We keep being asked for a proper old-style writing box: dark red-brown wood, a flat top you can stand a lamp on, and edges that survive knocks from being carried about. The buyers write letters by hand, at the dining table or in a hotel room. Opened out, it should give a flat sloping surface of at least 350 mm each way, tilted between 5 and 10 degrees. A hand leaning on it with 50 N shouldn't push it down more than 1 mm. Shut, it has to stay within 510 mm wide, 290 mm deep and 160 mm high, and weigh no more than 5.5 kg empty.

Inside it needs room for A4 paper lying flat, pens up to 200 mm long, two inks and some stamps. It must lock. People also love a hiding place, so give them one for a ring, a few coins or a spare key. It should open with a finger and no tools, and not be obvious to someone who just looks inside. Homes run from about 35 to 65% humidity over the year, and nothing may split or jam.

We'd make about 200 a year. I want it to cost us no more than £350, bought parts included, with any tooling paid for out of the first year. We're an ordinary cabinet shop: saws, planers, moulders, a veneer press, a lathe, a CNC router, a spray and polishing room and a bench for upholstery. Around us are the usual foundries, platers, turners, press shops, laser cutters, leather merchants, glass dealers and ironmongers.

# The design

**A surface bigger than the box**

The brief wants 350 mm of slope from a box at most 290 mm deep. A single sloping lid at that limit gives 290 / cos 10° = 294 mm, and its top isn't flat when shut. So the box opens like a book: the lid swings right over, its top lies on the table, and the two halves make one surface.

If both halves were the same height all round, that surface would be level. The joint therefore falls from front to back. I take a case 460 x 256 x 140 mm with the joint at 102 mm in front and 70 mm behind. The slope is atan(32/256) = 7.1 degrees. At 5 degrees the inkwells would no longer fit between the hiding place and the rim: the rim would stand 36 mm above the pen floor at the back of the caps, which are 39.5 mm high. At 7.1 degrees it stands 44 mm above.

The hinge axis must lie in the back face at half the shut height, 70 mm. The lid's top then lands level with the underside of the base. An error in the axis doubles there: 0.5 mm too high lifts the lid by 1 mm.

**Hinges that stay out of the writing**

Butt hinges along the back would put their knuckles in the middle of the slope, 2.7 mm above the rims. Bought strap hinges, with leaves 46 x 7 mm, go into the rims of the end walls instead, beside the leather. A strip of leather crosses the joint between them. The back walls meet at 180 degrees and stop the lid.

**Walls, panels and damp**

The walls are 12 mm mahogany. The front decides this: the lock's mortise takes 8 mm and the inlaid keyhole plate 1 mm, which leaves 3 mm. At the ends, 4.5 mm of brass at the corner leaves 7.5 mm of rim for a 7 mm hinge leaf.

Top and bottom are glued in all round, with brass against their edges. Solid mahogany moves about 0.2% for each percent of moisture, so over 5% a 247 mm panel would move 247 x 0.002 x 5 = 2.5 mm and open the joints. Both are mahogany-faced plywood, 8 mm below and 6 mm above. The top carries a 1 mm figured veneer with a brass plate of the same thickness let into it.

Dovetails would be partly cut away by the corner brass. Glued rebates come off the router with the other cuts, and the cost target settles it.

**Edges that take knocks**

Drawn quarter-round brass runs along every outer edge, mitred where three strips meet. Pressed corner caps need tools: one at £4,000 would add £20 to each of the first 200 boxes. Drawn strip needs only sawing, milling and drilling. The strips are glued, with 48 brass nails as well.

The uprights are glued at the foot only, over about 20 mm. The solid front wall, about 96 mm high, can move 96 x 0.002 x 5 = 1 mm along them, and uprights glued all the way could split it. The nail at the foot has a round hole. Those above stand in countersunk slots with 1 mm of room each way, and are driven just far enough to let their heads slide. The uprights also stop 1 mm short of the rims, or dry air would close the 0.4 mm gap there and stand the lid on them.

The radius is 4.5 mm. There are about 3.35 m of strip. At 8 mm radius it would add 34 mm² x 3.35 m x 7.9 g/cm³ (brass less the wood it replaces) = 0.9 kg, taking an estimated 4.9 kg past the 5.5 kg limit.

**Two flaps over the paper**

The surface is two lift-up flaps, 160 mm long in the base and 220 mm in the lid. Each is 7.2 mm faced plywood tongued into 8 mm mahogany lippings. Cotton under the leather makes the hinge, so no metal hinge lies under the hand. The surface sits 0.6 mm below the rims, which leaves at least 1.2 mm between the leathers when shut.

The lid flap has the longer span, about 212 mm between rail and front ledge. Taking a strip 160 mm wide and 7.2 mm thick, with E = 4,000 N/mm², the sag is 50 x 212³ / (48 x 4,000 x 5,000) = 0.5 mm. The base flap, over 150 mm, gives 0.2 mm. Its free edge rests on a ledge glued to the 9 mm partition behind the pens, about 42 mm high, which bends less than 0.2 mm under the whole 50 N.

When the lid turns over to shut, its flap would fall open. Two sunk brass catches in the lid's front rim hold it. A wave washer under each keeps it where it is set.

The paper goes in between the lid's rail and its front ledge. With a 6 mm lip on the rail and an 8 mm ledge, the opening would be about 208 mm, and a 210 mm sheet would go in tilted and lie bowed when the box is shut. So the lip is 4 mm and the ledge 6 mm: 208 + 2 + 2 = 212 mm. That still leaves the flap 3 mm to rest on. A 3 mm mahogany board carries the lip's face down to the lid's floor, and keeps sheets from sliding in behind the rail as the lid turns. Its grain runs along the box like the back wall's, so the two move in height together.

**Pens, ink and a hiding place**

The high end of the slope has a 50 mm row with two ink pockets, a 259 mm pen tray and a stamp ramp. The tray overhangs its bearers by 40 mm at each end, so pressing one end tips it up.

A tray with a false floor would be found by anyone who emptied it. Instead, two drawers stand under the pen floor, each 186 x 25 x 31 mm inside. A plain board below the partition covers them, flush with it. Under the pen tray, a brass button stands 5 mm above the floor. Pressed about 2 of its 3 mm, it pushes a leaf latch clear of a hook on the cover, and two leaf springs push the cover out. The cover is 434.5 mm long in a 436 mm well, and its diagonal is still shorter than the well, so it can't wedge.

**What is made and what is bought**

- Walls, partition, pen floor, dividers and cover: routed from planed boards, with pockets that keep the cutter's radius.
- Rails, lippings, front ledges, paper board and pen tray: moulded in lengths with one section. The front lippings are then routed for pulls and catches.
- Inlays, catches and keeper: laser-cut brass sheet. The latch and ejectors are laser-cut spring steel, then formed.
- Knobs, pivots and button: turned from brass bar.
- Lock with link plate and key, hinges, inkwells, wave washers, screws, nails and the printed card about the lid (not in the model yet): bought. Making a lock for 200 boxes would not fit the cost.

**Order of assembly**

1. Screw hook and ejectors to the cover, glue up the drawers and lip the flaps.
2. Fit lock, latch and keyhole plate to the base front.
3. Glue up the base round its bottom, with the button already in the pen floor.
4. Veneer and inlay the top, and glue up the lid, the paper board before the rail that stands on it.
5. Glue and nail the brass, with glue only at the foot of the uprights, level and polish it.
6. Lay in the lid's flap, cloth and leather, and fit the catches and link plate.
7. Put drawers, cover, tray, ramp and inkwells in the base, then lay in its flap, cloth and leather.
8. With both halves open, screw on the hinges, lay the spine leather and glue on the baize.

**Check against the brief**

- Shut size: met, 460 x 258.5 x 140 mm, counting the hinge knuckles behind, within 510 x 290 x 160 mm.
- Flat top and lock: met; the brass plate lies flush in the veneer, and the bolt's 5 mm throw takes it about 3.5 mm over the links' hooks.
- Writing surface: met, 428 x 434 mm over the lippings against 350 mm each way, with shallow recesses for pulls and catches.
- Slope: met, 7.1 degrees, between 5 and 10.
- Sag under 50 N: to be tested; the sums give up to 0.5 mm.
- Mass: to be weighed; estimated at 4.9 kg.
- A4 flat: met for size, through an opening of 212 mm onto a lid floor of 436 x 224 mm. When the box is shut, the sheets drop onto the flap, between lip and front ledge. One that has slid to an end of the lid may lie tilted on the ledge there. That stays open: a 6 mm board under each end ledge, down to the lid's floor, has to keep sheets clear of it.
- Pens, inks, stamps: met; the tray is 259 mm long for 200 mm pens, the two 50 mm pockets take 46 mm inkwells, and the stamp ramp is 63 mm wide.
- Hiding place: met for size. The finger force, estimated at 5 N, is to be tested, and so is how well it hides.
- Humidity: to be tested. The solid front wall can move about 1 mm in height along its brass uprights, and their slots and short ends leave room for that. Their fit at the rims and hold against knocks are to be tested.
- Knocks: to be tested.
- £350: not costed. Bought hardware, rebated corners and the absence of press tools serve it. Before release, labour, materials, bought parts and all tooling, spread over the first 200 boxes, have to be added up.

The lid has no stay, so the user guides it over. Let go, it would fall on fingers, so a card packed on the lid tells the user, before the first opening, to hold it all the way. Once open, it lies on the table and its weight keeps it there, as on other writing boxes.

Trade-offs I accept: the lid's top lies bare on the table. The user must turn both catches before shutting. The release has only about 1 mm of travel to spare.

design.py (build123d, millimetres) builds the pieces and their assembly, and ends with product, the parts list, where each made piece names the folder of its shop programs. Its other words: bodies: what moves as one, the first standing still; joins: how the copies of a body hold; joints: a tree, each at 0 in the pose drawn; after: joints that move first; holds_by: the pair that keeps a setting, or hand, or load; lifts_off: kept on by its weight, or free to be pulled out; flexible: thin and springy; stops: copies that meet at the end of a range; followers: pushed along until they touch; springs: their two ends; order: each copy with the way it comes from, and how far; show: about six seconds of the product at work; comes_out: pulls right out; flexes: a piece that bends as the hinge; slings: cloth or cord fast to two bodies; bends: pressed aside as the other moves; limbs: a latch, tab or flap that bends as part of its piece; yearly: how many are made in a year; spec: the ratings, loads, sizes and flows of such a product. Part 1 of 2:

FILE: design.py
"""Brass-bound writing box. The lid swings right over, and the two halves make one leather-covered slope."""

from collections import namedtuple
from itertools import count
from math import atan, cos, degrees, pi, radians

from build123d import *


# Case
WIDTH, DEPTH, HEIGHT = 460, 256, 140
HINGE_Z, JOINT_Z = HEIGHT / 2, 102  # the lid joint, at the back and at the front
SLOPE = degrees(atan((JOINT_Z - HINGE_Z) / DEPTH))
GAP = 0.4  # between the shut rims
BAIZE = 1.5
WALL, PANEL, TOP_PLY = 12, 8, 6
HOUSING, FIT, PLAY = 3, 0.2, 0.5  # depth of grooves, room for glue, room a side for wood that moves
END_ROOM = 0.3  # at each end of a board that goes in between others
INSIDE = WIDTH - 2 * WALL
REACH = (DEPTH - WALL) / cos(radians(SLOPE))  # along the rim, from the hinges to the inside of the front

# Outside brass
EDGE = 4.5  # radius of the quarter round
PIN_PITCH, UPRIGHT_PINS = 100, (17, 50, 83)
UPRIGHT_ROOM = 1  # for the solid walls to move in height along the uprights
PIN_D, PIN_L, PIN_HEAD, PIN_HOLE, PIN_ASIDE, PIN_LEAN, PIN_SUNK = 1, 10, 2, 1.05, 0.8, 15, 0.1
INLAY = 1  # as thick as the top's veneer
TIP_R = 0.6  # the inlays' points are as round as the finest cutter
KEY_Z, KEYHOLE_R, KEYHOLE_FOOT, KEYHOLE_DROP = 83, 2.3, 5, 5.8

# Screws: diameter and length
HINGE_SCREW, RIM_SCREW, LOCK_SCREW, SPRING_SCREW = (2.5, 12), (2, 12), (2, 8), (2.2, 6.5)
PILOT, CLEAR = {2: 1.4, 2.2: 1.5, 2.5: 1.8}, {2: 2.2, 2.2: 2.4, 2.5: 2.7}

# Strap hinges, bought ready pinned
LEAF_L, LEAF_W, LEAF_T, KNUCKLE_D, HINGE_PIN = 46, 7, 2.5, 5, 2.5
RUNNING, SLACK = 0.05, 0.3  # round a pin; between brass pieces that pass each other
LEAF_X = (INSIDE + WALL - EDGE) / 2
LEAF_HOLES = [(0, -y) for y in (15, 27.5, 40)]
TONGUE, RELIEF, PLATE_R = 3, 3, 2

# Flaps, measured along the rim from the hinges
FOLD, FLAP_W, BORDER, GROOVE_W, GROOVE_DEPTH = 23.75, INSIDE - 2 * 0.75, 22, 3, 5
BASE_FLAP, LID_FLAP = 160, 220
FLAP_START = FOLD + PLAY / 2
LEATHER, CLOTH, CLOTH_LAP, SPINE = 0.8, 0.3, 25, 12
COVERING = LEATHER + CLOTH
SUNK = 0.6  # the writing surface lies below the rims, which leaves room for glue and for the leather's fold
FLAP_SEAT, CREASE_R = SUNK + PANEL, SUNK + GAP / 2
CREASE = pi / 2 * (CREASE_R + LEATHER / 2)  # folded so far from the hinge axis, the spine is as long shut as open
RAIL_BACK, RAIL_H, RAIL_LIP, PAPER_BOARD = 7, 16, 4, 3
LEDGE_START, LEDGE_H, LEDGE_OUT, FRONT_LEDGE_OUT = 50, 10, 6, 6
LEDGE_L = FLAP_START + LID_FLAP - LEDGE_START - LEDGE_H
RIBBON, PULL_W, PULL_L, PULL_R, PULL_DEPTH = 0.5, 12, 15, 0.85, 1.5
PULL_LINE = [(-RIBBON / 2, 1 - PANEL), (-RIBBON / 2, -RIBBON), (PULL_L, -RIBBON)]

# Flap catches
CATCH_L, CATCH_W, CATCH_T, NAIL_HOLE = 13, 9, 1.5, 4
PIVOT_D, PIVOT_HEAD, PIVOT_HEAD_T, WASHER_T = 4.2, 7, 1, 0.5
WAVE_BORE, WAVE_D, WAVE_T, WAVE_FREE, WAVE_GAP = 4.3, 8, 0.2, 1.1, 0.8  # a light spring washer; pressed to WAVE_GAP it gives about 14 N
PIVOT_L = PIVOT_HEAD_T + CATCH_T + WAVE_GAP
CATCH_DEPTH, CATCH_SEAT = PIVOT_L + WASHER_T, PIVOT_HEAD_T + CATCH_T + PLAY  # below the rim: the recesses in wall and flap
CATCHES = [(x, -REACH - CATCH_W / 2 - PLAY) for x in (110, -110)]

# Box lock, bought with its link plate and key: x across, y up from the key, z from the inside of the wall outward
CASE_W, CASE_FOOT, CASE_T, CASE_R, SHEET, LOCK_R = 60, -10, 7.8, 4, 1.5, 1.1
EARS_W, EAR_HOLES = 78, [(-34.5, 0), (34.5, 0)]
TRACK_W, TRACK_LOW, TRACK_TOP, SLIP = 54, 4, 15, 0.1
THROW, BOLT_T, NOSE_Y, NOSE_LEAD, NOTCH_Y = 5, 3, 12.5, 0.6, 8.2
LINK_X, LINK_Y, LINK_W, LINK_STEM, LINK_NECK, LINK_TOE, LINK_ROOM = (-13, 13), 2.3, 9, 5, 5.8, 3, 1
LINK_PLATE_L, LINK_PLATE_W, LINK_PLATE_T, LINK_SLOT_DEPTH = 60, 9, 3, 3.5
LINK_HOLES = [(x, -REACH - WALL / 2) for x in (-24, 24)]
KEY_D, KEY_L, BOW_R, BOW_T, POST_D, PIPE_D, PIPE_L = 4, 30, 11, 4.2, 2, 2.4, 7
BIT_R, BIT_T, BIT_L, BIT_STEP = 5.5, 2.5, 4.4, 1.2

# Pen row, measured from the underside of the bottom
PEN_ROW, PARTITION, DIVIDER, DIVIDER_X = 50, 9, 4, (-166, 98, 166)
FLOOR_Z, FLOOR_T, FLOOR_RAMP = 44, 6, 3
FLOOR_TOP, HOUSED = FLOOR_Z + FLOOR_T, HOUSING - END_ROOM
PARTITION_Y = WALL + PEN_ROW - DEPTH / 2
LOOSE_W = PEN_ROW - 2 * PLAY
TRAY_L, RAMP_L = (b - a - DIVIDER - 2 * PLAY for a, b in zip(DIVIDER_X, DIVIDER_X[1:]))
TRAY_H, TRAY_WALL, COVE_R, BEARER_H, RAMP_H = 16, 4, 10, 22, (42, 20)
RAMP_FACE = Pos(0, 0, sum(RAMP_H) / 2) * Rot(degrees(atan((RAMP_H[1] - RAMP_H[0]) / LOOSE_W)), 0, 0)
OVERHANG = 40  # of the tray beyond its bearers: pressed at one end, it tips up to be taken out
INK_W, INK_H, NECK_D, NECK_H = 46, 30, 24, 8

# Secret drawers, measured from the foot of the cover's back
GUIDE_T, GUIDE_X, SECRET_H = 6, 14, FLOOR_Z - PANEL
COVER_L = INSIDE - 3 * PLAY  # its diagonal is shorter than the well, so it can't wedge
DRAWER_W, DRAWER_D, DRAWER_H = INSIDE / 2 - GUIDE_X - 1.5 * GUIDE_T - 2 * PLAY, 41, SECRET_H - 2 * PLAY
DRAWER_FRONT, DRAWER_SIDE, DRAWER_REBATE = 8, 4, 4
DRAWER_SPAN = DRAWER_D - 2 * (DRAWER_FRONT - DRAWER_REBATE)
DRAWER_OUT, COVER_OUT = 70, 140  # where they stand free in the well
KNOB_D, KNOB_L, KNOB_R, KNOB_NECK, SPIGOT_D, SPIGOT_L = 7, 6, 2, 4.5, 3, 6

# Release of the cover
STRIP, STRIP_R = 0.5, 2.25  # spring strip, and the radius of its middle in a bend
LATCH_Z = 13  # latch and ejectors act at one height, low enough not to tip the cover
LATCH_FREE, EJECTOR_FREE = 2, 16  # unloaded, they are bent so many degrees further
BUTTON_Y, BUTTON_D, BUTTON_R, BUTTON_PROUD, PRESS, COLLAR_D, COLLAR_T, STEM_D = -16.5, 6, 1, 5, 3, 8, 2, 3
HOOK_Y, HOOK_DROP, HOOK_LAND, HOOK_TIP, KEEPER_TAB, KEEPER_Z, KEEPER_W = -4, 3, 1, -12.5, 22, 10, 8
KEEPER_LINE = [(KEEPER_TAB, SHEET / 2), (0, SHEET / 2), (0, -HOOK_TIP)]
KEEPER_R, KEEPER_HOLES = 1.5 * SHEET, (7, 18)
LATCH_W, LATCH_FOOT, LATCH_HOLES, WINDOW_W, RELEASE = 8, 21, (7, 17), 4, 7  # RELEASE: degrees that it may be bent down
LATCH_LINE = [(STRIP / 2 - PEN_ROW, LATCH_FOOT), (STRIP / 2 - PEN_ROW, 0), (-0.7, 0)]
LATCH_WINDOWS = [(HOOK_Y + SLACK, BUTTON_Y - STEM_D / 2 - PLAY), (-21.5, -42)]  # one takes the hook and the button's stem, the other softens it
EJECTOR_W, EJECTOR_RISE, EJECTOR_HOLES = 10, 5, (108, 118)
EJECTOR_LINE = [(-122, STRIP / 2), (-104, STRIP / 2), (-GUIDE_X - GUIDE_T / 2 - 1, EJECTOR_RISE - STRIP / 2), (-6, EJECTOR_RISE - STRIP / 2)]
COVER_HOLES = [(-x, LATCH_Z + KEEPER_Z) for x in KEEPER_HOLES] + [(way * x, LATCH_Z) for way in (-1, 1) for x in EJECTOR_HOLES]

# Each half has its own frame, on the outside of its panel, and a frame on its rim under the hinge axis.
Half = namedtuple("Half", "place rim panel flap")
BASE = Half(Pos(0, 0, BAIZE), Pos(0, DEPTH / 2, HINGE_Z - BAIZE) * Rot(-SLOPE, 0, 0) * Pos(0, 0, -GAP / 2), PANEL, BASE_FLAP)
LID = Half(Pos(0, 0, HEIGHT) * Rot(0, 180, 0), Pos(0, DEPTH / 2, HEIGHT - HINGE_Z) * Rot(SLOPE, 0, 0) * Pos(0, 0, -GAP / 2), TOP_PLY + INLAY, LID_FLAP)
# A wall has x along it, y from its outer face inward and z toward the rim.
Side = namedtuple("Side", "place length")
FRONT, BACK = (Side(Rot(0, 0, a) * Pos(0, -DEPTH / 2), WIDTH - 2 * EDGE) for a in (0, 180))
RIGHT, LEFT = (Side(Rot(0, 0, a) * Pos(0, -WIDTH / 2), DEPTH - 2 * EDGE) for a in (90, -90))
INNER_FACE = Plane.XZ.offset(-WALL)
LOCK_FACE = Plane(INNER_FACE.location * Pos(0, KEY_Z - BAIZE))
LOCK = BASE.place * FRONT.place * LOCK_FACE.location
UP, DOWN = (Align.CENTER, Align.CENTER, Align.MIN), (Align.CENTER, Align.CENTER, Align.MAX)
SUB = Mode.SUBTRACT


def rim_from(half, place):
    """The rim of a half, as seen from a piece that stands at place in it."""
    return Plane(place.inverse() * half.rim)


def rect(x0, x1, y0, y1, radius=0, mode=Mode.ADD):
    """A rectangle between its limits, in the sketch that is open."""
    with Locations(((x0 + x1) / 2, (y0 + y1) / 2)):
        size = abs(x1 - x0), abs(y1 - y0)
        RectangleRounded(*size, radius, mode=mode) if radius else Rectangle(*size, mode=mode)


def pilots(plane, points, screw, under):
    """Pilot holes for screws whose heads are level with plane, or stand on it."""
    with Locations(plane), Locations(*points):
        Cylinder(PILOT[screw[0]] / 2, screw[1] + under, align=DOWN, mode=SUB)


def countersinks(plane, points, screw):
    with Locations(plane), Locations(*points):
        CounterSinkHole(CLEAR[screw[0]] / 2, screw[0], counter_sink_angle=90)


def board(length, width, thickness):
    with BuildPart() as p:
        Box(length, width, thickness, align=UP)
    return p.part


def ring(outer, bore, thickness):
    with BuildPart() as p:
        Cylinder(outer / 2, thickness, align=UP)
        Hole(bore / 2)
    return p.part


def bent_strip(points, thickness, radius, width):
    """A strip with its width along x, whose middle follows points in y and z."""
    with BuildPart() as p:
        with BuildSketch(Plane.YZ):
            with BuildLine():
                FilletPolyline(*points, radius=radius)
            trace(line_width=thickness)
        extrude(amount=width / 2, both=True)
    return p.part


# ---- Outlines that a piece shares with its recess

def cartouche_outline(grow=0):
    with BuildSketch() as s:
        with BuildLine():
            hollow = ThreePointArc((0, 17), (6, 14.5), (12, 15.5))
            horn = TangentArc((12, 15.5), (26.5, 10.5), tangent=hollow % 1)
            tip = TangentArc((26.5, 10.5), (25.3, 10), tangent=horn % 1)
            scroll = TangentArc((25.3, 10), (16.5, 5), tangent=tip % 1)
            TangentArc((16.5, 5), (26, 6.5), tangent=scroll % 1)
            RadiusArc((26, 6.5), (33.5, 0), -14)  # spear
            mirror(about=Plane.XZ)
            mirror(about=Plane.YZ)
        make_face()
        fillet(s.vertices().filter_by(lambda v: abs(v.X) < 1 or abs(v.X) > 25 and abs(v.Y) < 8), TIP_R)
        if grow:
            offset(amount=grow)
    return s.sketch


def escutcheon_outline(grow=0):
    with BuildSketch() as s:
        with BuildLine():
            Polyline((0, 9.5), (2.5, 8), (6, 9), (6.5, 5.5))  # crown
            RadiusArc((6.5, 5.5), (15, 1), -15)
            ThreePointArc((15, 1), (17, -1), (15, -3.5))  # wing
            RadiusArc((15, -3.5), (6, -10.5), -14)
            mirror(about=Plane.YZ)
            ThreePointArc((6, -10.5), (0, -15), (-6, -10.5))  # drop
        make_face()
        fillet(s.vertices().filter_by(lambda v: v.Y > 5), TIP_R)
        if grow:
            offset(amount=grow)
    return s.sketch


def keyhole_outline():
    with BuildSketch() as s:
        with BuildLine():
            Polyline((-KEYHOLE_R, 0), (-KEYHOLE_FOOT / 2, -KEYHOLE_DROP), (KEYHOLE_FOOT / 2, -KEYHOLE_DROP), (KEYHOLE_R, 0))
            ThreePointArc((KEYHOLE_R, 0), (0, KEYHOLE_R), (-KEYHOLE_R, 0))
        make_face()
        fillet(s.vertices().group_by(Axis.Y)[0], 1)
    return s.sketch


def catch_sweep():
    """The room in which the two flap catches turn, on the lid's rim."""
    with BuildSketch() as one:
        Circle(CATCH_L)
        rect(0, CATCH_L + 1, 0, CATCH_L + 1, mode=Mode.INTERSECT)
        offset(amount=CATCH_W / 2 + PLAY)
    with BuildSketch() as s:
        with Locations(*CATCHES):
            add(one.sketch)
    return s.sketch


# ---- Case

def wall_blank(half, side, sunk=0):
    """A wall, rebated for its panel and, at front and back, for the ends. Each joint leaves a corner for the brass."""
    with BuildPart() as p:
        with BuildSketch(Plane.YZ):
            Polygon((0, EDGE), (EDGE, EDGE), (EDGE, half.panel), (WALL, half.panel), (WALL, HEIGHT), (0, HEIGHT), align=None)
        extrude(amount=side.length / 2, both=True)
        split(bisect_by=rim_from(half, side.place).offset(-sunk), keep=Keep.BOTTOM)
        if side.length > INSIDE:
            with BuildSketch(INNER_FACE):
                for way in (-1, 1):
                    rect(way * INSIDE / 2, way * WIDTH / 2, 0, HEIGHT)
            extrude(amount=WALL - EDGE, mode=SUB)
    return p.part


def make_base_front():
    with BuildPart() as p:
        add(wall_blank(BASE, FRONT))
        with BuildSketch(INNER_FACE):  # housings for pen floor, dividers and guides
            rect(-WIDTH / 2, WIDTH / 2, FLOOR_Z - FIT, FLOOR_TOP)
            for x in DIVIDER_X:
                rect(x - (DIVIDER + FIT) / 2, x + (DIVIDER + FIT) / 2, FLOOR_Z, HEIGHT)
            for x in (-GUIDE_X, GUIDE_X):
                rect(x - (GUIDE_T + FIT) / 2, x + (GUIDE_T + FIT) / 2, 0, FLOOR_Z)
        extrude(amount=HOUSING, mode=SUB)
        for width, depth in ((EARS_W, SHEET), (CASE_W, CASE_T + FIT)):  # mortise for the lock
            with BuildSketch(LOCK_FACE):
                rect(-(width + FIT) / 2, (width + FIT) / 2, CASE_FOOT - FIT / 2, HEIGHT, CASE_R)
            extrude(amount=depth, mode=SUB)
        pilots(LOCK_FACE.rotated((180, 0, 0)), EAR_HOLES, LOCK_SCREW, 0)
        pilots(INNER_FACE.rotated((0, 0, 180)), [(0, PANEL + LATCH_Z + z) for z in LATCH_HOLES], SPRING_SCREW, 0)
        with BuildSketch(LOCK_FACE.offset(WALL)):
            add(escutcheon_outline(FIT))
        extrude(amount=-INLAY, mode=SUB)
        with BuildSketch(LOCK_FACE):
            add(keyhole_outline())
        extrude(amount=WALL, mode=SUB)
    return p.part


def make_lid_front():
    rim = rim_from(LID, FRONT.place)
    with BuildPart() as p:
        add(wall_blank(LID, FRONT))
        with BuildSketch(rim):  # the link plate stands proud by the gap, and carries the shut lid
            rect(-(LINK_PLATE_L + FIT) / 2, (LINK_PLATE_L + FIT) / 2, -REACH - LINK_PLATE_W - FIT / 2, -REACH + WALL, PLATE_R)
        extrude(amount=GAP - LINK_PLATE_T, mode=SUB)
        with BuildSketch(rim):
            add(catch_sweep())
        extrude(amount=-CATCH_DEPTH, mode=SUB)
        pilots(rim, LINK_HOLES + CATCHES, RIM_SCREW, 1)
    return p.part


def make_back(half):
    rim = rim_from(half, BACK.place)
    with BuildPart() as p:
        add(wall_blank(half, BACK, SUNK + LEATHER))
        with BuildSketch(rim):  # rebate for the rail
            rect(-WIDTH / 2, WIDTH / 2, -RAIL_BACK, -FOLD)
        extrude(amount=-RAIL_H, mode=SUB)
        with BuildSketch(rim):  # notches for the hinges
            for way in (-1, 1):
                rect(way * (INSIDE - FIT) / 2, way * WIDTH / 2, WALL, -FOLD)
        extrude(amount=-LEAF_T, mode=SUB)
    return p.part


def ledge_place(way):
    return LID.rim * Pos(way * (INSIDE / 2 + HOUSING), -LEDGE_START - LEDGE_L / 2, -FLAP_SEAT - LEDGE_H / 2) * Rot(0, -90 * way, 90)


def make_end(half, way):
    """The end wall on the half's own +x (way = 1) or -x side."""
    side = RIGHT if way > 0 else LEFT
    rim = rim_from(half, side.place)
    with BuildPart() as p:
        add(wall_blank(half, side))
        with BuildSketch(rim):  # recess for the hinge leaf
            rect(way * (INSIDE / 2 - WALL), way * (LEAF_X + (LEAF_W + FIT) / 2), WALL, -LEAF_L - FIT / 2, PLATE_R)
        extrude(amount=-LEAF_T, mode=SUB)
        pilots(rim, [(way * LEAF_X, y) for _, y in LEAF_HOLES], HINGE_SCREW, 1)
        if half is LID:  # housing for the ledge
            with BuildSketch(Plane(side.place.inverse() * ledge_place(way))):
                SlotOverall(LEDGE_L + FIT, LEDGE_H + FIT)
        else:  # housings for pen floor and partition
            with BuildSketch(INNER_FACE):
                rect(-way * DEPTH, way * (PARTITION_Y + PARTITION + FIT / 2), FLOOR_Z - FIT, HEIGHT, FLOOR_RAMP)
                rect(-way * DEPTH, way * (PARTITION_Y - FIT / 2), FLOOR_TOP, HEIGHT, mode=SUB)
        extrude(amount=HOUSING, mode=SUB)
    return p.part


def make_bottom():
    return board(FRONT.length, RIGHT.length, PANEL)


def make_top():
    return board(FRONT.length, RIGHT.length, TOP_PLY)


def make_top_veneer():
    """Figured mahogany, with a window for the cartouche."""
    with BuildPart() as p:
        add(board(FRONT.length, RIGHT.length, INLAY))
        with BuildSketch():
            add(cartouche_outline(FIT))
        extrude(amount=INLAY, mode=SUB)
    return p.part


def make_baize():
    with BuildPart() as p:
        with BuildSketch():
            RectangleRounded(WIDTH - 1, DEPTH - 1, EDGE)
        extrude(amount=BAIZE)
    return p.part


# ---- Outside brass

def pin_place(x, way):
    """A nail goes in near the diagonal, and leans away from the glue joint behind the strip."""
    return Pos(x, 0, 0) * Rot(way * PIN_LEAN - 45, 0, 90 - 90 * way) * Pos(0, PIN_ASIDE, EDGE - PIN_SUNK)


def quarter_round(start, end, pins):
    """A strip along x with its square corner on the axis. Each of its mitres has two faces, since three strips meet there."""
    with BuildPart() as p:
        with BuildSketch(Plane.YZ.offset(start - EDGE)):
            Circle(EDGE)
            rect(0, 2 * EDGE, 0, 2 * EDGE, mode=Mode.INTERSECT)
        extrude(amount=end - start + 2 * EDGE)
        for x, way in ((start, -1), (end, 1)):
            for normal in ((way, -1, 0), (way, 0, -1)):
                split(bisect_by=Plane((x, 0, 0), z_dir=normal), keep=Keep.BOTTOM)
        with Locations(*pins):
            CounterSinkHole(PIN_HOLE / 2, PIN_HEAD / 2, counter_sink_angle=90)
    return p.part


def edging_place(side):
    return side.place * Pos(0, EDGE, EDGE) * Rot(180, 0, 0)


def edging_pins(side):
    each_way = int(side.length / 2 / PIN_PITCH)
    return [pin_place(k * PIN_PITCH, -1) for k in range(-each_way, each_way + 1)]


def make_edging(side):
    return quarter_round(-side.length / 2, side.length / 2, edging_pins(side))


def upright_place(side):
    return side.place * Plane((side.length / 2, EDGE, EDGE), x_dir=(0, 0, 1), z_dir=(1, 0, 0)).location


def upright_end(half, side):
    return rim_from(half, upright_place(side)).offset(-UPRIGHT_ROOM)


def upright_pins(half, side):
    return [pin_place(x, -1 if side.length > INSIDE else 1) for x in UPRIGHT_PINS if x < upright_end(half, side).intersect(Axis.X).X - PIN_L]


def pin_slot():
    """A countersunk hole drawn out along the strip, in which a nail's head can slide."""
    waist = (PIN_HOLE - PIN_HEAD) / 2
    with BuildPart() as p:
        for z in (waist, PIN_D):
            with BuildSketch(Plane.XY.offset(z)):
                SlotCenterToCenter(2 * UPRIGHT_ROOM, PIN_HEAD + 2 * z)
        loft()
        with BuildSketch(Plane.XY.offset(waist)):
            SlotCenterToCenter(2 * UPRIGHT_ROOM, PIN_HOLE)
        extrude(amount=-2 * EDGE)
    return p.part


def make_upright(half, side):
    """The upright at the +x end of that side. It is glued at the foot only, and the wall can move along the rest."""
    foot, *above = upright_pins(half, side)
    with BuildPart() as p:
        add(quarter_round(0, HEIGHT, [foot]))
        for place in above:
            add(place * pin_slot(), mode=SUB)
        split(bisect_by=upright_end(half, side), keep=Keep.BOTTOM)
    return p.part


def make_cartouche():
    with BuildPart() as p:
        extrude(cartouche_outline(), INLAY, dir=(0, 0, 1))
    return p.part


def make_escutcheon():
    with BuildPart() as p:
        with BuildSketch():
            add(escutcheon_outline())
            add(keyhole_outline(), mode=SUB)
        extrude(amount=INLAY)
    return p.part


# ---- Writing surface

def make_flap(half):
    """The panel, tongued into its lippings and lower by the leather. Its origin is in the middle of the hinged edge, on the leather's face."""
    inner, length, tongue = FLAP_W / 2 - BORDER, half.flap - BORDER, GROOVE_DEPTH - END_ROOM
    with BuildPart() as p:
        with BuildSketch(Plane.XY.offset(-PANEL)):
            rect(-inner, inner, -length, 0)
        extrude(amount=PANEL - LEATHER)
        with BuildSketch(Plane.XY.offset(-PANEL / 2)):
            rect(-inner - tongue, inner + tongue, -length - tongue, 0)
        extrude(amount=(GROOVE_W - FIT) / 2, both=True)
        with BuildSketch():  # step for the hinge cloth
            rect(-inner, inner, -CLOTH_LAP, 0)
        extrude(amount=-COVERING, mode=SUB)
    return p.part

def lipping(length, mitres):
    """A grooved strip along x, with its outer edge on the axis."""
    with BuildPart() as p:
        with BuildSketch(Plane.YZ):
            rect(0, BORDER, -PANEL / 2, PANEL / 2)
            rect(BORDER - GROOVE_DEPTH, BORDER, -GROOVE_W / 2, GROOVE_W / 2, mode=SUB)
        extrude(amount=length / 2, both=True)
        for way in mitres:
            split(bisect_by=Plane((way * length / 2, 0, 0), z_dir=(way, 1, 0)), keep=Keep.BOTTOM)
    return p.part


def make_side_lipping(half):
    return lipping(half.flap, [1])


def make_front_lipping(half):
    face = Plane.XY.offset(PANEL / 2)
    with BuildPart() as p:
        add(lipping(FLAP_W, [-1, 1]))
        with BuildSketch(face):  # room for the pull
            rect(-PULL_W / 2 - 1, PULL_W / 2 + 1, -BORDER, PULL_L + 1, 4)
        extrude(amount=-PULL_DEPTH, mode=SUB)
        if half is LID:
            with BuildSketch(face), Locations((0, FLAP_START + half.flap)):
                add(catch_sweep())
            extrude(amount=SUNK - CATCH_SEAT, mode=SUB)
    return p.part


def covering(start, length, thickness):
    """It starts on the rail, and goes on between the flap's lippings."""
    inner = FLAP_W / 2 - BORDER - FIT
    with BuildPart() as p:
        with BuildSketch():
            rect(-FLAP_W / 2, FLAP_W / 2, PLAY, FLAP_START - start)
            rect(-inner, inner, FIT - length, PLAY)
        extrude(amount=-thickness)
    return p.part


def make_leather(half):
    return covering(SPINE, half.flap - BORDER, LEATHER)


def make_hinge_cloth():
    """It is left unglued for 3 mm each side of the flap's fold."""
    return covering(RAIL_BACK, CLOTH_LAP, CLOTH)

def make_spine_leather():
    """It carries the writing surface over the main hinge, and is glued down from 5 mm each side of the axis."""
    with BuildPart() as p:
        with BuildSketch(Plane.YZ):
            with Locations((-CREASE - SPINE / 2, 0)):
                SlotCenterToCenter(SPINE, 2 * (CREASE_R + LEATHER))
                SlotCenterToCenter(SPINE, 2 * CREASE_R, mode=SUB)
            rect(-SPINE, 0, -SPINE, SPINE, mode=Mode.INTERSECT)  # its edges are skived and lapped flush with the two skins
        extrude(amount=FLAP_W / 2, both=True)
    return p.part


def make_pull():
    return bent_strip(PULL_LINE, RIBBON, PULL_R, PULL_W)


def make_rail():
    nose = FOLD - PLAY / 2
    with BuildPart() as p:
        with BuildSketch(Plane.YZ):
            rect(-nose, -RAIL_BACK, -RAIL_H, -SUNK - COVERING)
            rect(-nose - RAIL_LIP, -nose, -RAIL_H, -FLAP_SEAT)
        extrude(amount=INSIDE / 2 - END_ROOM, both=True)
    return p.part


def make_paper_board():
    """It carries the face of the lid's rail down to the floor, so that no sheet slides in behind."""
    face = FOLD - PLAY / 2 + RAIL_LIP
    with BuildPart() as p:
        with BuildSketch(Plane.YZ):
            rect(-face, PAPER_BOARD - face, -HEIGHT, -RAIL_H)
        extrude(amount=INSIDE / 2 - END_ROOM, both=True)
        split(bisect_by=Plane(LID.rim.inverse() * Pos(0, 0, LID.panel)), keep=Keep.TOP)
    return p.part


def make_lid_ledge():
    """The base has none at its ends, where cover and drawers are lifted out."""
    with BuildPart() as p:
        with BuildSketch():
            SlotOverall(LEDGE_L, LEDGE_H)
        extrude(amount=HOUSING + LEDGE_OUT)
    return p.part


def make_front_ledge():
    """It carries a flap's free edge. Its origin is on the face that it is glued to, half way up."""
    with BuildPart() as p:
        with BuildSketch(Plane.YZ):
            rect(0, FRONT_LEDGE_OUT, -LEDGE_H, LEDGE_H)
        extrude(amount=INSIDE / 2 - END_ROOM, both=True)
        for way in (-1, 1):
            split(bisect_by=Plane(Rot(90 - 90 * way - SLOPE, 0, 0)).offset(LEDGE_H / 2), keep=Keep.BOTTOM)
    return p.part


def make_flap_catch():
    with BuildPart() as p:
        with BuildSketch():
            SlotCenterPoint((0, CATCH_L / 2), (0, CATCH_L), CATCH_W)
            Circle((PIVOT_D + SLACK) / 2, mode=SUB)
            with Locations((0, CATCH_L)):
                Circle(NAIL_HOLE / 2, mode=SUB)  # for a fingernail
        extrude(amount=-CATCH_T)
    return p.part


def make_catch_pivot():
    """The screw draws it tight on its washer. The catch turns under its head, and the wave washer's friction keeps the catch set."""
    with BuildPart() as p:
        Cylinder(PIVOT_HEAD / 2, PIVOT_HEAD_T, align=DOWN)
        Cylinder(PIVOT_D / 2, PIVOT_L, align=DOWN)
        countersinks(Plane.XY, [(0, 0)], RIM_SCREW)
    return p.part


def make_catch_washer():
    return ring(CATCH_W, CLEAR[RIM_SCREW[0]], WASHER_T)


# ---- Pen row. The origins of floor, partition and dividers lie on the partition's front face.

PEN_PLACE = Pos(0, PARTITION_Y, FLOOR_TOP)


def make_pen_floor():
    with BuildPart() as p:
        with BuildSketch(Plane.YZ) as s:
            rect(-PEN_ROW - HOUSING, PARTITION, -FLOOR_T, 0)
            chamfer(s.vertices().group_by(Axis.X)[-1].sort_by(Axis.Y)[0], FLOOR_RAMP)  # leads the cover in
        extrude(amount=INSIDE / 2 + HOUSED, both=True)
        with Locations((0, BUTTON_Y)):
            Hole((BUTTON_D + PLAY) / 2)
    return p.part


def make_partition():
    with BuildPart() as p:
        with BuildSketch():
            rect(-INSIDE / 2 - HOUSED, INSIDE / 2 + HOUSED, 0, PARTITION)
            for x in DIVIDER_X:
                rect(x - (DIVIDER + FIT) / 2, x + (DIVIDER + FIT) / 2, 0, HOUSING, mode=SUB)
        extrude(amount=HEIGHT)
        split(bisect_by=rim_from(BASE, PEN_PLACE), keep=Keep.BOTTOM)
    return p.part


def make_divider():
    with BuildPart() as p:
        with BuildSketch():
            rect(-DIVIDER / 2, DIVIDER / 2, -PEN_ROW - HOUSED, HOUSED)
        extrude(amount=HEIGHT)
        split(bisect_by=rim_from(BASE, PEN_PLACE), keep=Keep.BOTTOM)
    return p.part


def make_tray_bearer():
    return board(PARTITION, LOOSE_W, BEARER_H)


def make_pen_tray():
    with BuildPart() as p:
        with BuildSketch(Plane.YZ):
            rect(-LOOSE_W / 2, LOOSE_W / 2, 0, TRAY_H)
            rect(TRAY_WALL - LOOSE_W / 2, LOOSE_W / 2 - TRAY_WALL, TRAY_WALL, 2 * TRAY_H, COVE_R, SUB)
        extrude(amount=TRAY_L / 2, both=True)
    return p.part


def make_stamp_ramp():
    with BuildPart() as p:
        with BuildSketch(Plane.YZ):
            Polygon((-LOOSE_W / 2, 0), (LOOSE_W / 2, 0), (LOOSE_W / 2, RAMP_H[1]), (-LOOSE_W / 2, RAMP_H[0]), align=None)
        extrude(amount=RAMP_L / 2, both=True)
        with Locations(RAMP_FACE):  # for the knob that lifts it out
            Cylinder(SPIGOT_D / 2, SPIGOT_L + 1, align=DOWN, mode=SUB)
    return p.part


# ---- Secret drawers

def make_guide():
    """An ejector presses on its end."""
    with BuildPart() as p:
        with BuildSketch(Plane.YZ):
            rect(-PEN_ROW - HOUSING, -EJECTOR_RISE, 0, SECRET_H)
        extrude(amount=GUIDE_T / 2, both=True)
    return p.part


def make_cheek():
    """The cover shuts against its end."""
    return board(GUIDE_T, PEN_ROW, SECRET_H)


def make_cover():
    with BuildPart() as p:
        with BuildSketch():
            rect(-COVER_L / 2, COVER_L / 2, 0, PARTITION)
        extrude(amount=SECRET_H - PLAY)
        pilots(Plane.XZ, COVER_HOLES, SPRING_SCREW, 0)
    return p.part


def make_cover_keeper():
    """A hook with a square face to catch and a ramp to snap in. It has x up from the latch, y along the cover and z away from it."""
    low, high = KEEPER_Z - KEEPER_W / 2, KEEPER_Z + KEEPER_W / 2
    with BuildPart() as p:
        add(bent_strip(KEEPER_LINE, SHEET, KEEPER_R, 2 * high))
        with BuildSketch(Plane.XZ):
            Polygon((low, 0), (high, 0), (high, -HOOK_TIP), (STRIP / 2 + PLAY, -HOOK_TIP), (-HOOK_DROP, HOOK_LAND - HOOK_Y), (-HOOK_DROP, -HOOK_Y), (low, -HOOK_Y), align=None)
        extrude(amount=KEEPER_TAB, both=True, mode=Mode.INTERSECT)
        with Locations(*[(KEEPER_Z, y) for y in KEEPER_HOLES]):
            Hole(CLEAR[SPRING_SCREW[0]] / 2)
    return p.part


def make_cover_latch():
    """A leaf on the inside of the front. The bar at its tip lies behind the keeper's hook, and it holds the button up."""
    with BuildPart() as p:
        add(bent_strip(LATCH_LINE, STRIP, STRIP_R, LATCH_W))
        with BuildSketch():
            for near, far in LATCH_WINDOWS:
                rect(-WINDOW_W / 2, WINDOW_W / 2, near, far, STRIP)
        extrude(amount=STRIP, both=True, mode=SUB)
        with Locations(Plane.XZ), Locations(*[(0, z) for z in LATCH_HOLES]):
            Hole(CLEAR[SPRING_SCREW[0]] / 2)
    return p.part


def make_release_button():
    """It stands on the latch, hidden by the pen tray. Its collar stops it under the pen floor, and its stem on the bottom."""
    with BuildPart() as p:
        with BuildSketch(Plane.XZ) as s:
            rect(0, STEM_D / 2, PRESS, SECRET_H)
            rect(0, BUTTON_D / 2, LATCH_Z + STRIP / 2, SECRET_H + FLOOR_T + BUTTON_PROUD)
            rect(0, COLLAR_D / 2, SECRET_H - COLLAR_T, SECRET_H)
            fillet(s.vertices().group_by(Axis.Y)[-1].sort_by(Axis.X)[-1], BUTTON_R)
        revolve(axis=Axis.Z)
    return p.part


def make_ejector():
    with BuildPart() as p:
        add(bent_strip(EJECTOR_LINE, STRIP, STRIP_R, EJECTOR_W))
        with Locations(*[(0, -y) for y in EJECTOR_HOLES]):
            Hole(CLEAR[SPRING_SCREW[0]] / 2)
    return p.part


def make_drawer_back():
    """Rebated for the sides and the bottom."""
    with BuildPart() as p:
        with BuildSketch(Plane.XZ):
            rect(-DRAWER_W / 2, DRAWER_W / 2, 0, DRAWER_H)
        extrude(amount=DRAWER_REBATE - DRAWER_FRONT)
        with BuildSketch(Plane.XZ):
            rect(DRAWER_SIDE - DRAWER_W / 2, DRAWER_W / 2 - DRAWER_SIDE, DRAWER_SIDE, DRAWER_H)
        extrude(amount=-DRAWER_FRONT)
    return p.part


def make_drawer_front():
    with BuildPart() as p:
        add(make_drawer_back())
        with Locations(Plane.XZ), Locations((0, DRAWER_H / 2)):
            Hole(SPIGOT_D / 2)
    return p.part


def make_drawer_side():
    return board(DRAWER_SIDE, DRAWER_SPAN, DRAWER_H)


def make_drawer_bottom():
    return board(DRAWER_W - 2 * DRAWER_SIDE, DRAWER_SPAN, DRAWER_SIDE)


def make_knob():
    with BuildPart() as p:
        with BuildSketch(Plane.XZ) as s:
            rect(0, (SPIGOT_D - SLIP) / 2, -SPIGOT_L, 0)
            rect(0, KNOB_NECK / 2, 0, KNOB_L / 2)
            rect(0, KNOB_D / 2, KNOB_L / 2, KNOB_L)
            fillet(s.vertices().group_by(Axis.X)[-1].sort_by(Axis.Y)[-1], KNOB_R)
        revolve(axis=Axis.Z)
    return p.part


# ---- Bought

def make_leaf(fork):
    """A leaf of a strap hinge: the fork with the pin, or the tongue that turns on it."""
    with BuildPart() as p:
        with BuildSketch(Plane.YZ):
            rect(-LEAF_L, 0, -LEAF_T, 0)
            with Locations((0, GAP / 2)):
                Circle(KNUCKLE_D / 2)
        extrude(amount=LEAF_W / 2, both=True)
        fillet(p.edges().filter_by(Axis.Z).group_by(Axis.Y)[0], PLATE_R)
        with BuildSketch():
            if fork:
                rect(-(TONGUE + SLACK) / 2, (TONGUE + SLACK) / 2, -RELIEF, LEAF_W)
            else:
                for way in (-1, 1):
                    rect(way * TONGUE / 2, way * LEAF_W, -RELIEF, LEAF_W)
        extrude(amount=KNUCKLE_D, both=True, mode=SUB)
        with BuildSketch(Plane.YZ), Locations((0, GAP / 2)):
            Circle((HINGE_PIN if fork else HINGE_PIN + RUNNING) / 2)
        extrude(amount=LEAF_W / 2, both=True, mode=Mode.ADD if fork else SUB)
        countersinks(Plane.XY, LEAF_HOLES, HINGE_SCREW)
    return p.part


def make_lock_case():
    """Its top edge is dressed flush with the rim."""
    rim = rim_from(BASE, FRONT.place * LOCK_FACE.location)
    with BuildPart() as p:
        for width, depth in ((EARS_W, SHEET), (CASE_W, CASE_T)):
            with BuildSketch():
                rect(-width / 2, width / 2, CASE_FOOT, HEIGHT, CASE_R)
            extrude(amount=depth)
        split(bisect_by=rim, keep=Keep.BOTTOM)
        with BuildSketch(Plane.XY.offset(SHEET)):  # the bolt's track; the levers are left out
            rect(-TRACK_W / 2, TRACK_W / 2, TRACK_LOW, TRACK_TOP)
        extrude(amount=BOLT_T + SLIP, mode=SUB)
        with BuildSketch(Plane.XY.offset(SHEET)):  # keyhole, round the post for the key's pipe
            Circle((KEY_D + SLACK) / 2)
            rect(-(BIT_T + PLAY) / 2, (BIT_T + PLAY) / 2, -BIT_R - PLAY, 0, LOCK_R)
            Circle(POST_D / 2, mode=SUB)
        extrude(amount=CASE_T, mode=SUB)
        with BuildSketch(rim):
            with Locations(*[(x, -REACH - LINK_Y) for x in LINK_X]):
                RectangleRounded(LINK_W + 2 * LINK_ROOM, SHEET + 2 * PLAY, LOCK_R)
        extrude(amount=-LINK_SLOT_DEPTH, mode=SUB)
        countersinks(Plane.XY.rotated((180, 0, 0)), EAR_HOLES, LOCK_SCREW)
    return p.part


def make_bolt():
    """Drawn back. It has a nose for each link, and the ends of its track stop it both ways."""
    with BuildPart() as p:
        with BuildSketch():
            rect(-TRACK_W / 2, TRACK_W / 2 - THROW, TRACK_LOW + SLIP, TRACK_TOP - SLIP)
            for x, end in zip(LINK_X, (LINK_X[0] + LINK_W / 2 + LINK_ROOM, TRACK_W)):
                tip = x + LINK_W / 2 - LINK_STEM - PLAY - THROW
                rect(tip, end, NOTCH_Y, 2 * TRACK_TOP, LOCK_R, SUB)
                rect(x - LINK_W / 2 - LINK_ROOM - THROW, x, NOTCH_Y, NOSE_Y, LOCK_R, SUB)
                with Locations((tip, NOSE_Y)):
                    RegularPolygon(NOSE_LEAD, 4, mode=SUB)
        extrude(amount=BOLT_T)
    return p.part


def make_link_plate():
    heel = LINK_STEM - LINK_W / 2
    with BuildPart() as p:
        with BuildSketch():
            rect(-LINK_PLATE_L / 2, LINK_PLATE_L / 2, -LINK_PLATE_W, 0, PLATE_R)
        extrude(amount=-LINK_PLATE_T)
        with BuildSketch(Plane.XZ.offset(LINK_Y)):  # two hooked links
            with Locations(*[(x, 0) for x in LINK_X]):
                rect(-LINK_W / 2, LINK_W / 2, 0, LINK_NECK + LINK_TOE)
                rect(heel, LINK_W, 0, LINK_NECK, LOCK_R, SUB)
        extrude(amount=SHEET / 2, both=True)
        countersinks(Plane.XY, [(x, y + REACH) for x, y in LINK_HOLES], RIM_SCREW)
    return p.part


def make_key():
    with BuildPart() as p:
        with BuildSketch():
            with Locations((KEY_L + BOW_R, 0)):
                Circle(BOW_R)
                Circle(BOW_R - BOW_T, mode=SUB)
        extrude(amount=BOW_T / 2, both=True)
        fillet(p.edges().filter_by(GeomType.CIRCLE), 1.5)
        with BuildSketch(Plane.YZ):
            Circle(KEY_D / 2)
        extrude(amount=KEY_L + BOW_T / 2)
        with BuildSketch():  # the bit, cut for its levers
            rect(0, BIT_L, 0, BIT_R)
            rect(BIT_L / 3, 2 * BIT_L / 3, BIT_R - BIT_STEP, BIT_R, mode=SUB)
        extrude(amount=BIT_T / 2, both=True)
        with BuildSketch(Plane.YZ):
            Circle(PIPE_D / 2)
        extrude(amount=PIPE_L, mode=SUB)
    return p.part


def make_wave_washer():
    """Bowed once, and pressed down from its free height."""
    with BuildPart() as p:
        with BuildSketch(Plane.YZ):
            with BuildLine():
                SagittaArc((-WAVE_D / 2, WAVE_T / 2), (WAVE_D / 2, WAVE_T / 2), WAVE_GAP - WAVE_T)
            trace(line_width=WAVE_T)
        extrude(amount=WAVE_D, both=True)
        add(ring(WAVE_D, WAVE_BORE, WAVE_FREE), mode=Mode.INTERSECT)
    return p.part


def make_screw(d, length):
    """A slotted, countersunk wood screw."""
    with BuildPart() as p:
        with BuildSketch(Plane.XZ):
            Polygon((0, 0), (0, -length), (d / 20, -length), (d / 2, 1.2 * d - length), (d / 2, -d / 2), (d, 0), align=None)
        revolve(axis=Axis.Z)
        Box(2 * d, d / 5, d / 2, mode=SUB)
    return p.part


def make_pan_screw(d, length):
    with BuildPart() as p:
        Cylinder(0.95 * d, 0.83 * d, align=UP)
        fillet(p.edges().sort_by(Axis.Z)[-1], 0.4 * d)
        Cylinder(d / 2, length, align=DOWN)
    return p.part


def make_nail():
    """As fitted: its soft head is driven into the strip's countersink and dressed to the round."""
    with BuildPart() as p:
        with BuildSketch(Plane.XZ):
            Polygon((0, 0), (0, -PIN_L), (PIN_D / 20, -PIN_L), (PIN_D / 2, PIN_D - PIN_L), (PIN_D / 2, (PIN_D - PIN_HEAD) / 2), (PIN_HEAD / 2, 0), align=None)
        revolve(axis=Axis.Z)
        with BuildSketch(Plane.YZ):
            Circle(PIN_HEAD)
            with Locations((-PIN_ASIDE, PIN_SUNK - EDGE)):
                Circle(EDGE, mode=SUB)
        extrude(amount=PIN_HEAD, both=True, mode=SUB)
    return p.part


def make_inkwell():
    with BuildPart() as p:
        Box(INK_W, INK_W, INK_H, align=UP)
        fillet(p.edges(), 3)
        Cylinder(NECK_D / 2, INK_H + NECK_H, align=UP)
        with Locations((0, 0, 5)):
            Cylinder(INK_W / 2 - 4, INK_H - 9, align=UP, mode=SUB)
            Cylinder(NECK_D / 2 - 3, HEIGHT, align=UP, mode=SUB)
    return p.part


def make_inkwell_cap():
    with BuildPart() as p:
        with Locations((0, 0, 1.5)):
            Cylinder(NECK_D / 2 + 1.5, NECK_H, align=DOWN)
        fillet(p.edges().sort_by(Axis.Z)[-1], 1)
        Cylinder(NECK_D / 2, NECK_H, align=DOWN, mode=SUB)
    return p.part


# ---- Places
HALVES, SIDES, WAYS = (BASE, LID), (FRONT, RIGHT, BACK, LEFT), (1, -1)
BASE_RIM, LID_RIM = (half.place * half.rim for half in HALVES)
JOINT = BASE_RIM * Pos(0, 0, GAP / 2)
FLAPS = [rim * Pos(0, -FLAP_START, -SUNK) for rim in (BASE_RIM, LID_RIM)]
FRONT_LIPPINGS = [flap * Pos(0, -half.flap, -PANEL / 2) for flap, half in zip(FLAPS, HALVES)]
SIDE_LIPPINGS = [[flap * Plane((way * FLAP_W / 2, -half.flap / 2, -PANEL / 2), x_dir=(0, -1, 0), z_dir=(0, 0, -way)).location for way in WAYS] for flap, half in zip(FLAPS, HALVES)]
FRONT_LEDGES = [Pos(Plane(rim).offset(-FLAP_SEAT - LEDGE_H / 2).intersect(Axis((0, y, 0), (0, 0, 1))))
                for rim, y in ((BASE_RIM, PARTITION_Y + PARTITION), (LID_RIM, WALL - DEPTH / 2))]
LEAVES = [rim * Pos(way * LEAF_X, 0) for rim in (BASE_RIM, LID_RIM) for way in WAYS]

PINS = [[[half.place * edging_place(side) * pin for pin in edging_pins(side)] for side in SIDES]
        + [[half.place * upright_place(side) * pin for pin in upright_pins(half, side)] for side in SIDES] for half in HALVES]
PEN = BASE.place * PEN_PLACE
TRAY = PEN * Pos(sum(DIVIDER_X[:2]) / 2, -PEN_ROW / 2, BEARER_H)
INKS = [PEN * Pos(way * (INSIDE - PEN_ROW) / 2, -PEN_ROW / 2) for way in WAYS]
RAMP = PEN * Pos(sum(DIVIDER_X[1:]) / 2, -PEN_ROW / 2)
COVER = BASE.place * Pos(0, PARTITION_Y, PANEL)
LATCH = COVER * Pos(0, 0, LATCH_Z)
EJECTORS = [LATCH * Plane((0, 0, 0), x_dir=(0, 0, way), z_dir=(0, -1, 0)).location for way in WAYS]
SPRING_SCREWS = [*(COVER * Pos(x, -(SHEET if z > LATCH_Z else STRIP), z) * Rot(90, 0, 0) for x, z in COVER_HOLES),
                 *(LATCH * Pos(0, STRIP - PEN_ROW, z) * Rot(-90, 0, 0) for z in LATCH_HOLES)]
DRAWERS = [COVER * Pos(way * (GUIDE_X + GUIDE_T / 2 + PLAY + DRAWER_W / 2), DRAWER_D / 2 - PEN_ROW) for way in WAYS]
KNOBS = [*(place * Pos(0, DRAWER_D / 2, DRAWER_H / 2) * Rot(-90, 0, 0) for place in DRAWERS), RAMP * RAMP_FACE]
BOLT = LOCK * Pos(0, 0, SHEET + SLIP / 2)

if __name__ == "__main__":
    assembly = Compound(children=[
        BASE.place * make_bottom(),  # Bottom-1
        BASE.place * FRONT.place * make_base_front(),  # Base front-1
        BASE.place * BACK.place * make_back(BASE),  # Base back-1
        BASE.place * RIGHT.place * make_end(BASE, 1),  # Base right end-1
        BASE.place * LEFT.place * make_end(BASE, -1),  # Base left end-1
        LID.place * Pos(0, 0, INLAY) * make_top(),  # Top-1

        LID.place * make_top_veneer(),  # Top veneer-1
        LID.place * FRONT.place * make_lid_front(),  # Lid front-1
        LID.place * BACK.place * make_back(LID),  # Lid back-1
        LID.place * RIGHT.place * make_end(LID, 1),  # Lid left end-1
        LID.place * LEFT.place * make_end(LID, -1),  # Lid right end-1
        Location() * make_baize(),  # Baize-1
        *[half.place * edging_place(side) * make_edging(side) for half in HALVES for side in (FRONT, BACK)],  # Long edging
        *[half.place * edging_place(side) * make_edging(side) for half in HALVES for side in (RIGHT, LEFT)],  # Short edging
        BASE.place * upright_place(FRONT) * make_upright(BASE, FRONT),  # Base front right upright-1
        BASE.place * upright_place(RIGHT) * make_upright(BASE, RIGHT),  # Base back right upright-1
        BASE.place * upright_place(BACK) * make_upright(BASE, BACK),  # Base back left upright-1
        BASE.place * upright_place(LEFT) * make_upright(BASE, LEFT),  # Base front left upright-1
        LID.place * upright_place(FRONT) * make_upright(LID, FRONT),  # Lid front left upright-1
        LID.place * upright_place(RIGHT) * make_upright(LID, RIGHT),  # Lid back left upright-1
        LID.place * upright_place(BACK) * make_upright(LID, BACK),  # Lid back right upright-1
        LID.place * upright_place(LEFT) * make_upright(LID, LEFT),  # Lid front right upright-1
        *[place * make_nail() for row in PINS[0] + PINS[1] for place in row],  # Edging nail
        LID.place * make_cartouche(),  # Cartouche-1
        LOCK * Pos(0, 0, WALL - INLAY) * make_escutcheon(),  # Escutcheon-1
        *[place * make_leaf(True) for place in LEAVES[:2]],  # Fork leaf
        *[place * make_leaf(False) for place in LEAVES[2:]],  # Tongue leaf
        *[place * Pos(at) * make_screw(*HINGE_SCREW) for place in LEAVES for at in LEAF_HOLES],  # Hinge screw
        LOCK * make_lock_case(),  # Lock case-1
        BOLT * make_bolt(),  # Bolt-1
        *[LOCK * Pos(at) * Rot(180, 0, 0) * make_screw(*LOCK_SCREW) for at in EAR_HOLES],  # Lock screw
        LID_RIM * Pos(0, -REACH, GAP) * make_link_plate(),  # Link plate-1
        *[LID_RIM * Pos(*at, GAP) * make_screw(*RIM_SCREW) for at in LINK_HOLES],  # Link screw
        TRAY * Pos(0, 0, TRAY_WALL + BOW_T / 2) * make_key(),  # Key-1
        FLAPS[0] * make_flap(BASE),  # Base flap-1
        FLAPS[1] * make_flap(LID),  # Lid flap-1
        FRONT_LIPPINGS[0] * make_front_lipping(BASE),  # Base front lipping-1
        FRONT_LIPPINGS[1] * make_front_lipping(LID),  # Lid front lipping-1
        *[place * make_side_lipping(BASE) for place in SIDE_LIPPINGS[0]],  # Base side lipping
        *[place * make_side_lipping(LID) for place in SIDE_LIPPINGS[1]],  # Lid side lipping
        FLAPS[0] * make_leather(BASE),  # Base leather-1
        FLAPS[1] * make_leather(LID),  # Lid leather-1
        JOINT * make_spine_leather(),  # Spine leather-1
        *[place * Pos(0, 0, -LEATHER) * make_hinge_cloth() for place in FLAPS],  # Hinge cloth
        *[place * Pos(0, -half.flap) * make_pull() for place, half in zip(FLAPS, HALVES)],  # Pull
        *[rim * make_rail() for rim in (BASE_RIM, LID_RIM)],  # Rail
        LID_RIM * make_paper_board(),  # Paper board-1
        *[LID.place * ledge_place(way) * make_lid_ledge() for way in WAYS],  # Lid ledge
        *[place * make_front_ledge() for place in FRONT_LEDGES],  # Front ledge
        *[LID_RIM * Pos(*at, -CATCH_DEPTH) * make_catch_washer() for at in CATCHES],  # Catch washer
        *[LID_RIM * Pos(*at, -PIVOT_L) * make_wave_washer() for at in CATCHES],  # Wave washer
        *[LID_RIM * Pos(*at, -PIVOT_HEAD_T) * make_flap_catch() for at in CATCHES],  # Flap catch
        *[LID_RIM * Pos(at) * make_catch_pivot() for at in CATCHES],  # Catch pivot
        *[LID_RIM * Pos(at) * make_screw(*RIM_SCREW) for at in CATCHES],  # Catch screw
        PEN * make_pen_floor(),  # Pen floor-1
        PEN * make_partition(),  # Partition-1
        *[PEN * Pos(x, 0) * make_divider() for x in DIVIDER_X],  # Divider
        *[TRAY * Pos(way * (OVERHANG + (PARTITION - TRAY_L) / 2), 0, -BEARER_H) * make_tray_bearer() for way in WAYS],  # Tray bearer
        TRAY * make_pen_tray(),  # Pen tray-1
        RAMP * make_stamp_ramp(),  # Stamp ramp-1
        *[place * make_inkwell() for place in INKS],  # Inkwell
        *[place * Pos(0, 0, INK_H + NECK_H) * make_inkwell_cap() for place in INKS],  # Inkwell cap
        *[COVER * Pos(way * GUIDE_X, 0) * make_guide() for way in WAYS],  # Guide
        *[COVER * Pos(way * (INSIDE - GUIDE_T) / 2, -PEN_ROW / 2) * make_cheek() for way in WAYS],  # Cheek
        COVER * make_cover(),  # Cover-1
        EJECTORS[0] * make_cover_keeper(),  # Cover keeper-1
        LATCH * make_cover_latch(),  # Cover latch-1
        COVER * Pos(0, BUTTON_Y) * make_release_button(),  # Release button-1
        *[place * make_ejector() for place in EJECTORS],  # Ejector
        *[place * make_pan_screw(*SPRING_SCREW) for place in SPRING_SCREWS],  # Spring screw
        *[place * Rot(0, 0, 180) * Pos(0, -DRAWER_D / 2) * make_drawer_front() for place in DRAWERS],  # Drawer front
        *[place * Pos(0, -DRAWER_D / 2) * make_drawer_back() for place in DRAWERS],  # Drawer back
        *[place * Pos(way * (DRAWER_W - DRAWER_SIDE) / 2, 0) * make_drawer_side() for place in DRAWERS for way in WAYS],  # Drawer side
        *[place * make_drawer_bottom() for place in DRAWERS],  # Drawer bottom
        *[place * make_knob() for place in KNOBS],  # Knob
    ])


def made(material, finish, *names, **more):
    return {name: {"folder": name.lower().replace(" ", "_"), "material": material, "finish": finish, **more} for name in names}


def copies(name, first, last=0):
    """Name-1 to Name-first, or Name-first to Name-last."""
    return [f"{name}-{n}" for n in (range(first, last + 1) if last else range(1, first + 1))]


def ones(*names):
    return [f"{name}-1" for name in names]


def glued(copy, *others):
    return [[copy, other, "glue"] for other in others]


def put(names, way, travel=30):
    return {"put": names, "from": list(way), "travel": travel}


def toward(place, way=(0, 0, 1)):
    """A direction of a piece's own frame, in the product's."""
    return [round(v, 6) for v in (place * Pos(way)).position - place.position]


def point(place, *at):
    return list((place * Pos(at)).position)


# Walls and uprights, in the order of SIDES
WALLS = [ones("Base front", "Base right end", "Base back", "Base left end"), ones("Lid front", "Lid left end", "Lid back", "Lid right end")]
UPRIGHTS = [ones(*(f"{half} {corner} upright" for corner in corners)) for half, corners in (
    ("Base", ("front right", "back right", "back left", "front left")), ("Lid", ("front left", "back left", "back right", "front right")))]
EDGINGS = [[f"{kind} edging-{n}" for n in pair for kind in ("Long", "Short")] for pair in ((1, 2), (3, 4))]
PANELS = ones("Bottom", "Top")
FLAP_PARTS = [[f"{half} flap-1", f"{half} front lipping-1", *copies(f"{half} side lipping", 2), f"Pull-{n}", f"Hinge cloth-{n}", f"{half} leather-1"]
              for n, half in ((1, "Base"), (2, "Lid"))]
DRAWER_PARTS = [[f"Drawer bottom-{n}", *copies("Drawer side", 2 * n - 1, 2 * n), f"Drawer back-{n}", f"Drawer front-{n}", f"Knob-{n}"] for n in (1, 2)]
NUMBER = count(1)
NAILS = [[[f"Edging nail-{next(NUMBER)}" for _ in row] for row in rows] for rows in PINS]  # by half and strip
X, Y, Z = (1, 0, 0), (0, 1, 0), (0, 0, 1)


def half_joins(k):
    walls, (flap, front, *sides, pull, cloth, leather) = WALLS[k], FLAP_PARTS[k]
    joins = glued(PANELS[k], *walls) + glued(f"Rail-{k + 1}", walls[2]) + glued(flap, front, *sides, cloth, leather) + glued(front, pull)
    joins += glued(cloth, leather, f"Rail-{k + 1}") + glued("Spine leather-1", walls[2])
    for n, wall in enumerate(walls):
        joins += glued(wall, walls[n - 1], EDGINGS[k][n], UPRIGHTS[k][n], UPRIGHTS[k][n - 1]) + glued(PANELS[k], EDGINGS[k][n])
    return joins


def half_steps(k):
    """What follows the front: the other walls, the rail and the brass."""
    half, rim = HALVES[k], (BASE_RIM, LID_RIM)[k]
    return [*(put([WALLS[k][n]], toward(half.place * SIDES[n].place, (0, -1, 0))) for n in (1, 3, 2)),
            *(put([name], toward(rim)) for name in k * ["Paper board-1"] + [f"Rail-{k + 1}"]),
            *(put(names, toward(row[0])) for strip, nails, row in zip(EDGINGS[k] + UPRIGHTS[k], NAILS[k], PINS[k]) for names in ([strip], nails))]


def flap_steps(k):
    way, (flap, *lippings, pull, cloth, leather) = toward(FLAPS[k]), FLAP_PARTS[k]
    steps = [put([name], toward(place, (0, -1, 0))) for name, place in zip(lippings, [FRONT_LIPPINGS[k], *SIDE_LIPPINGS[k]])]
    return [{"group": flap[:-2], "steps": [{"put": [flap]}, *steps, put([pull], way)]}, put(["@" + flap[:-2]], way), put([cloth], way), put([leather], way)]


def bought(name, material, finish, grams):
    return {piece: {"bought": name, "material": material, "finish": finish, "grams": weight} for piece, weight in grams.items()}


OPEN = {"lid": 180}
FREED = {**OPEN, "base flap": 150, "button": PRESS}
product = {
    "name": "Brass-bound writing box",
    "yearly": 200,
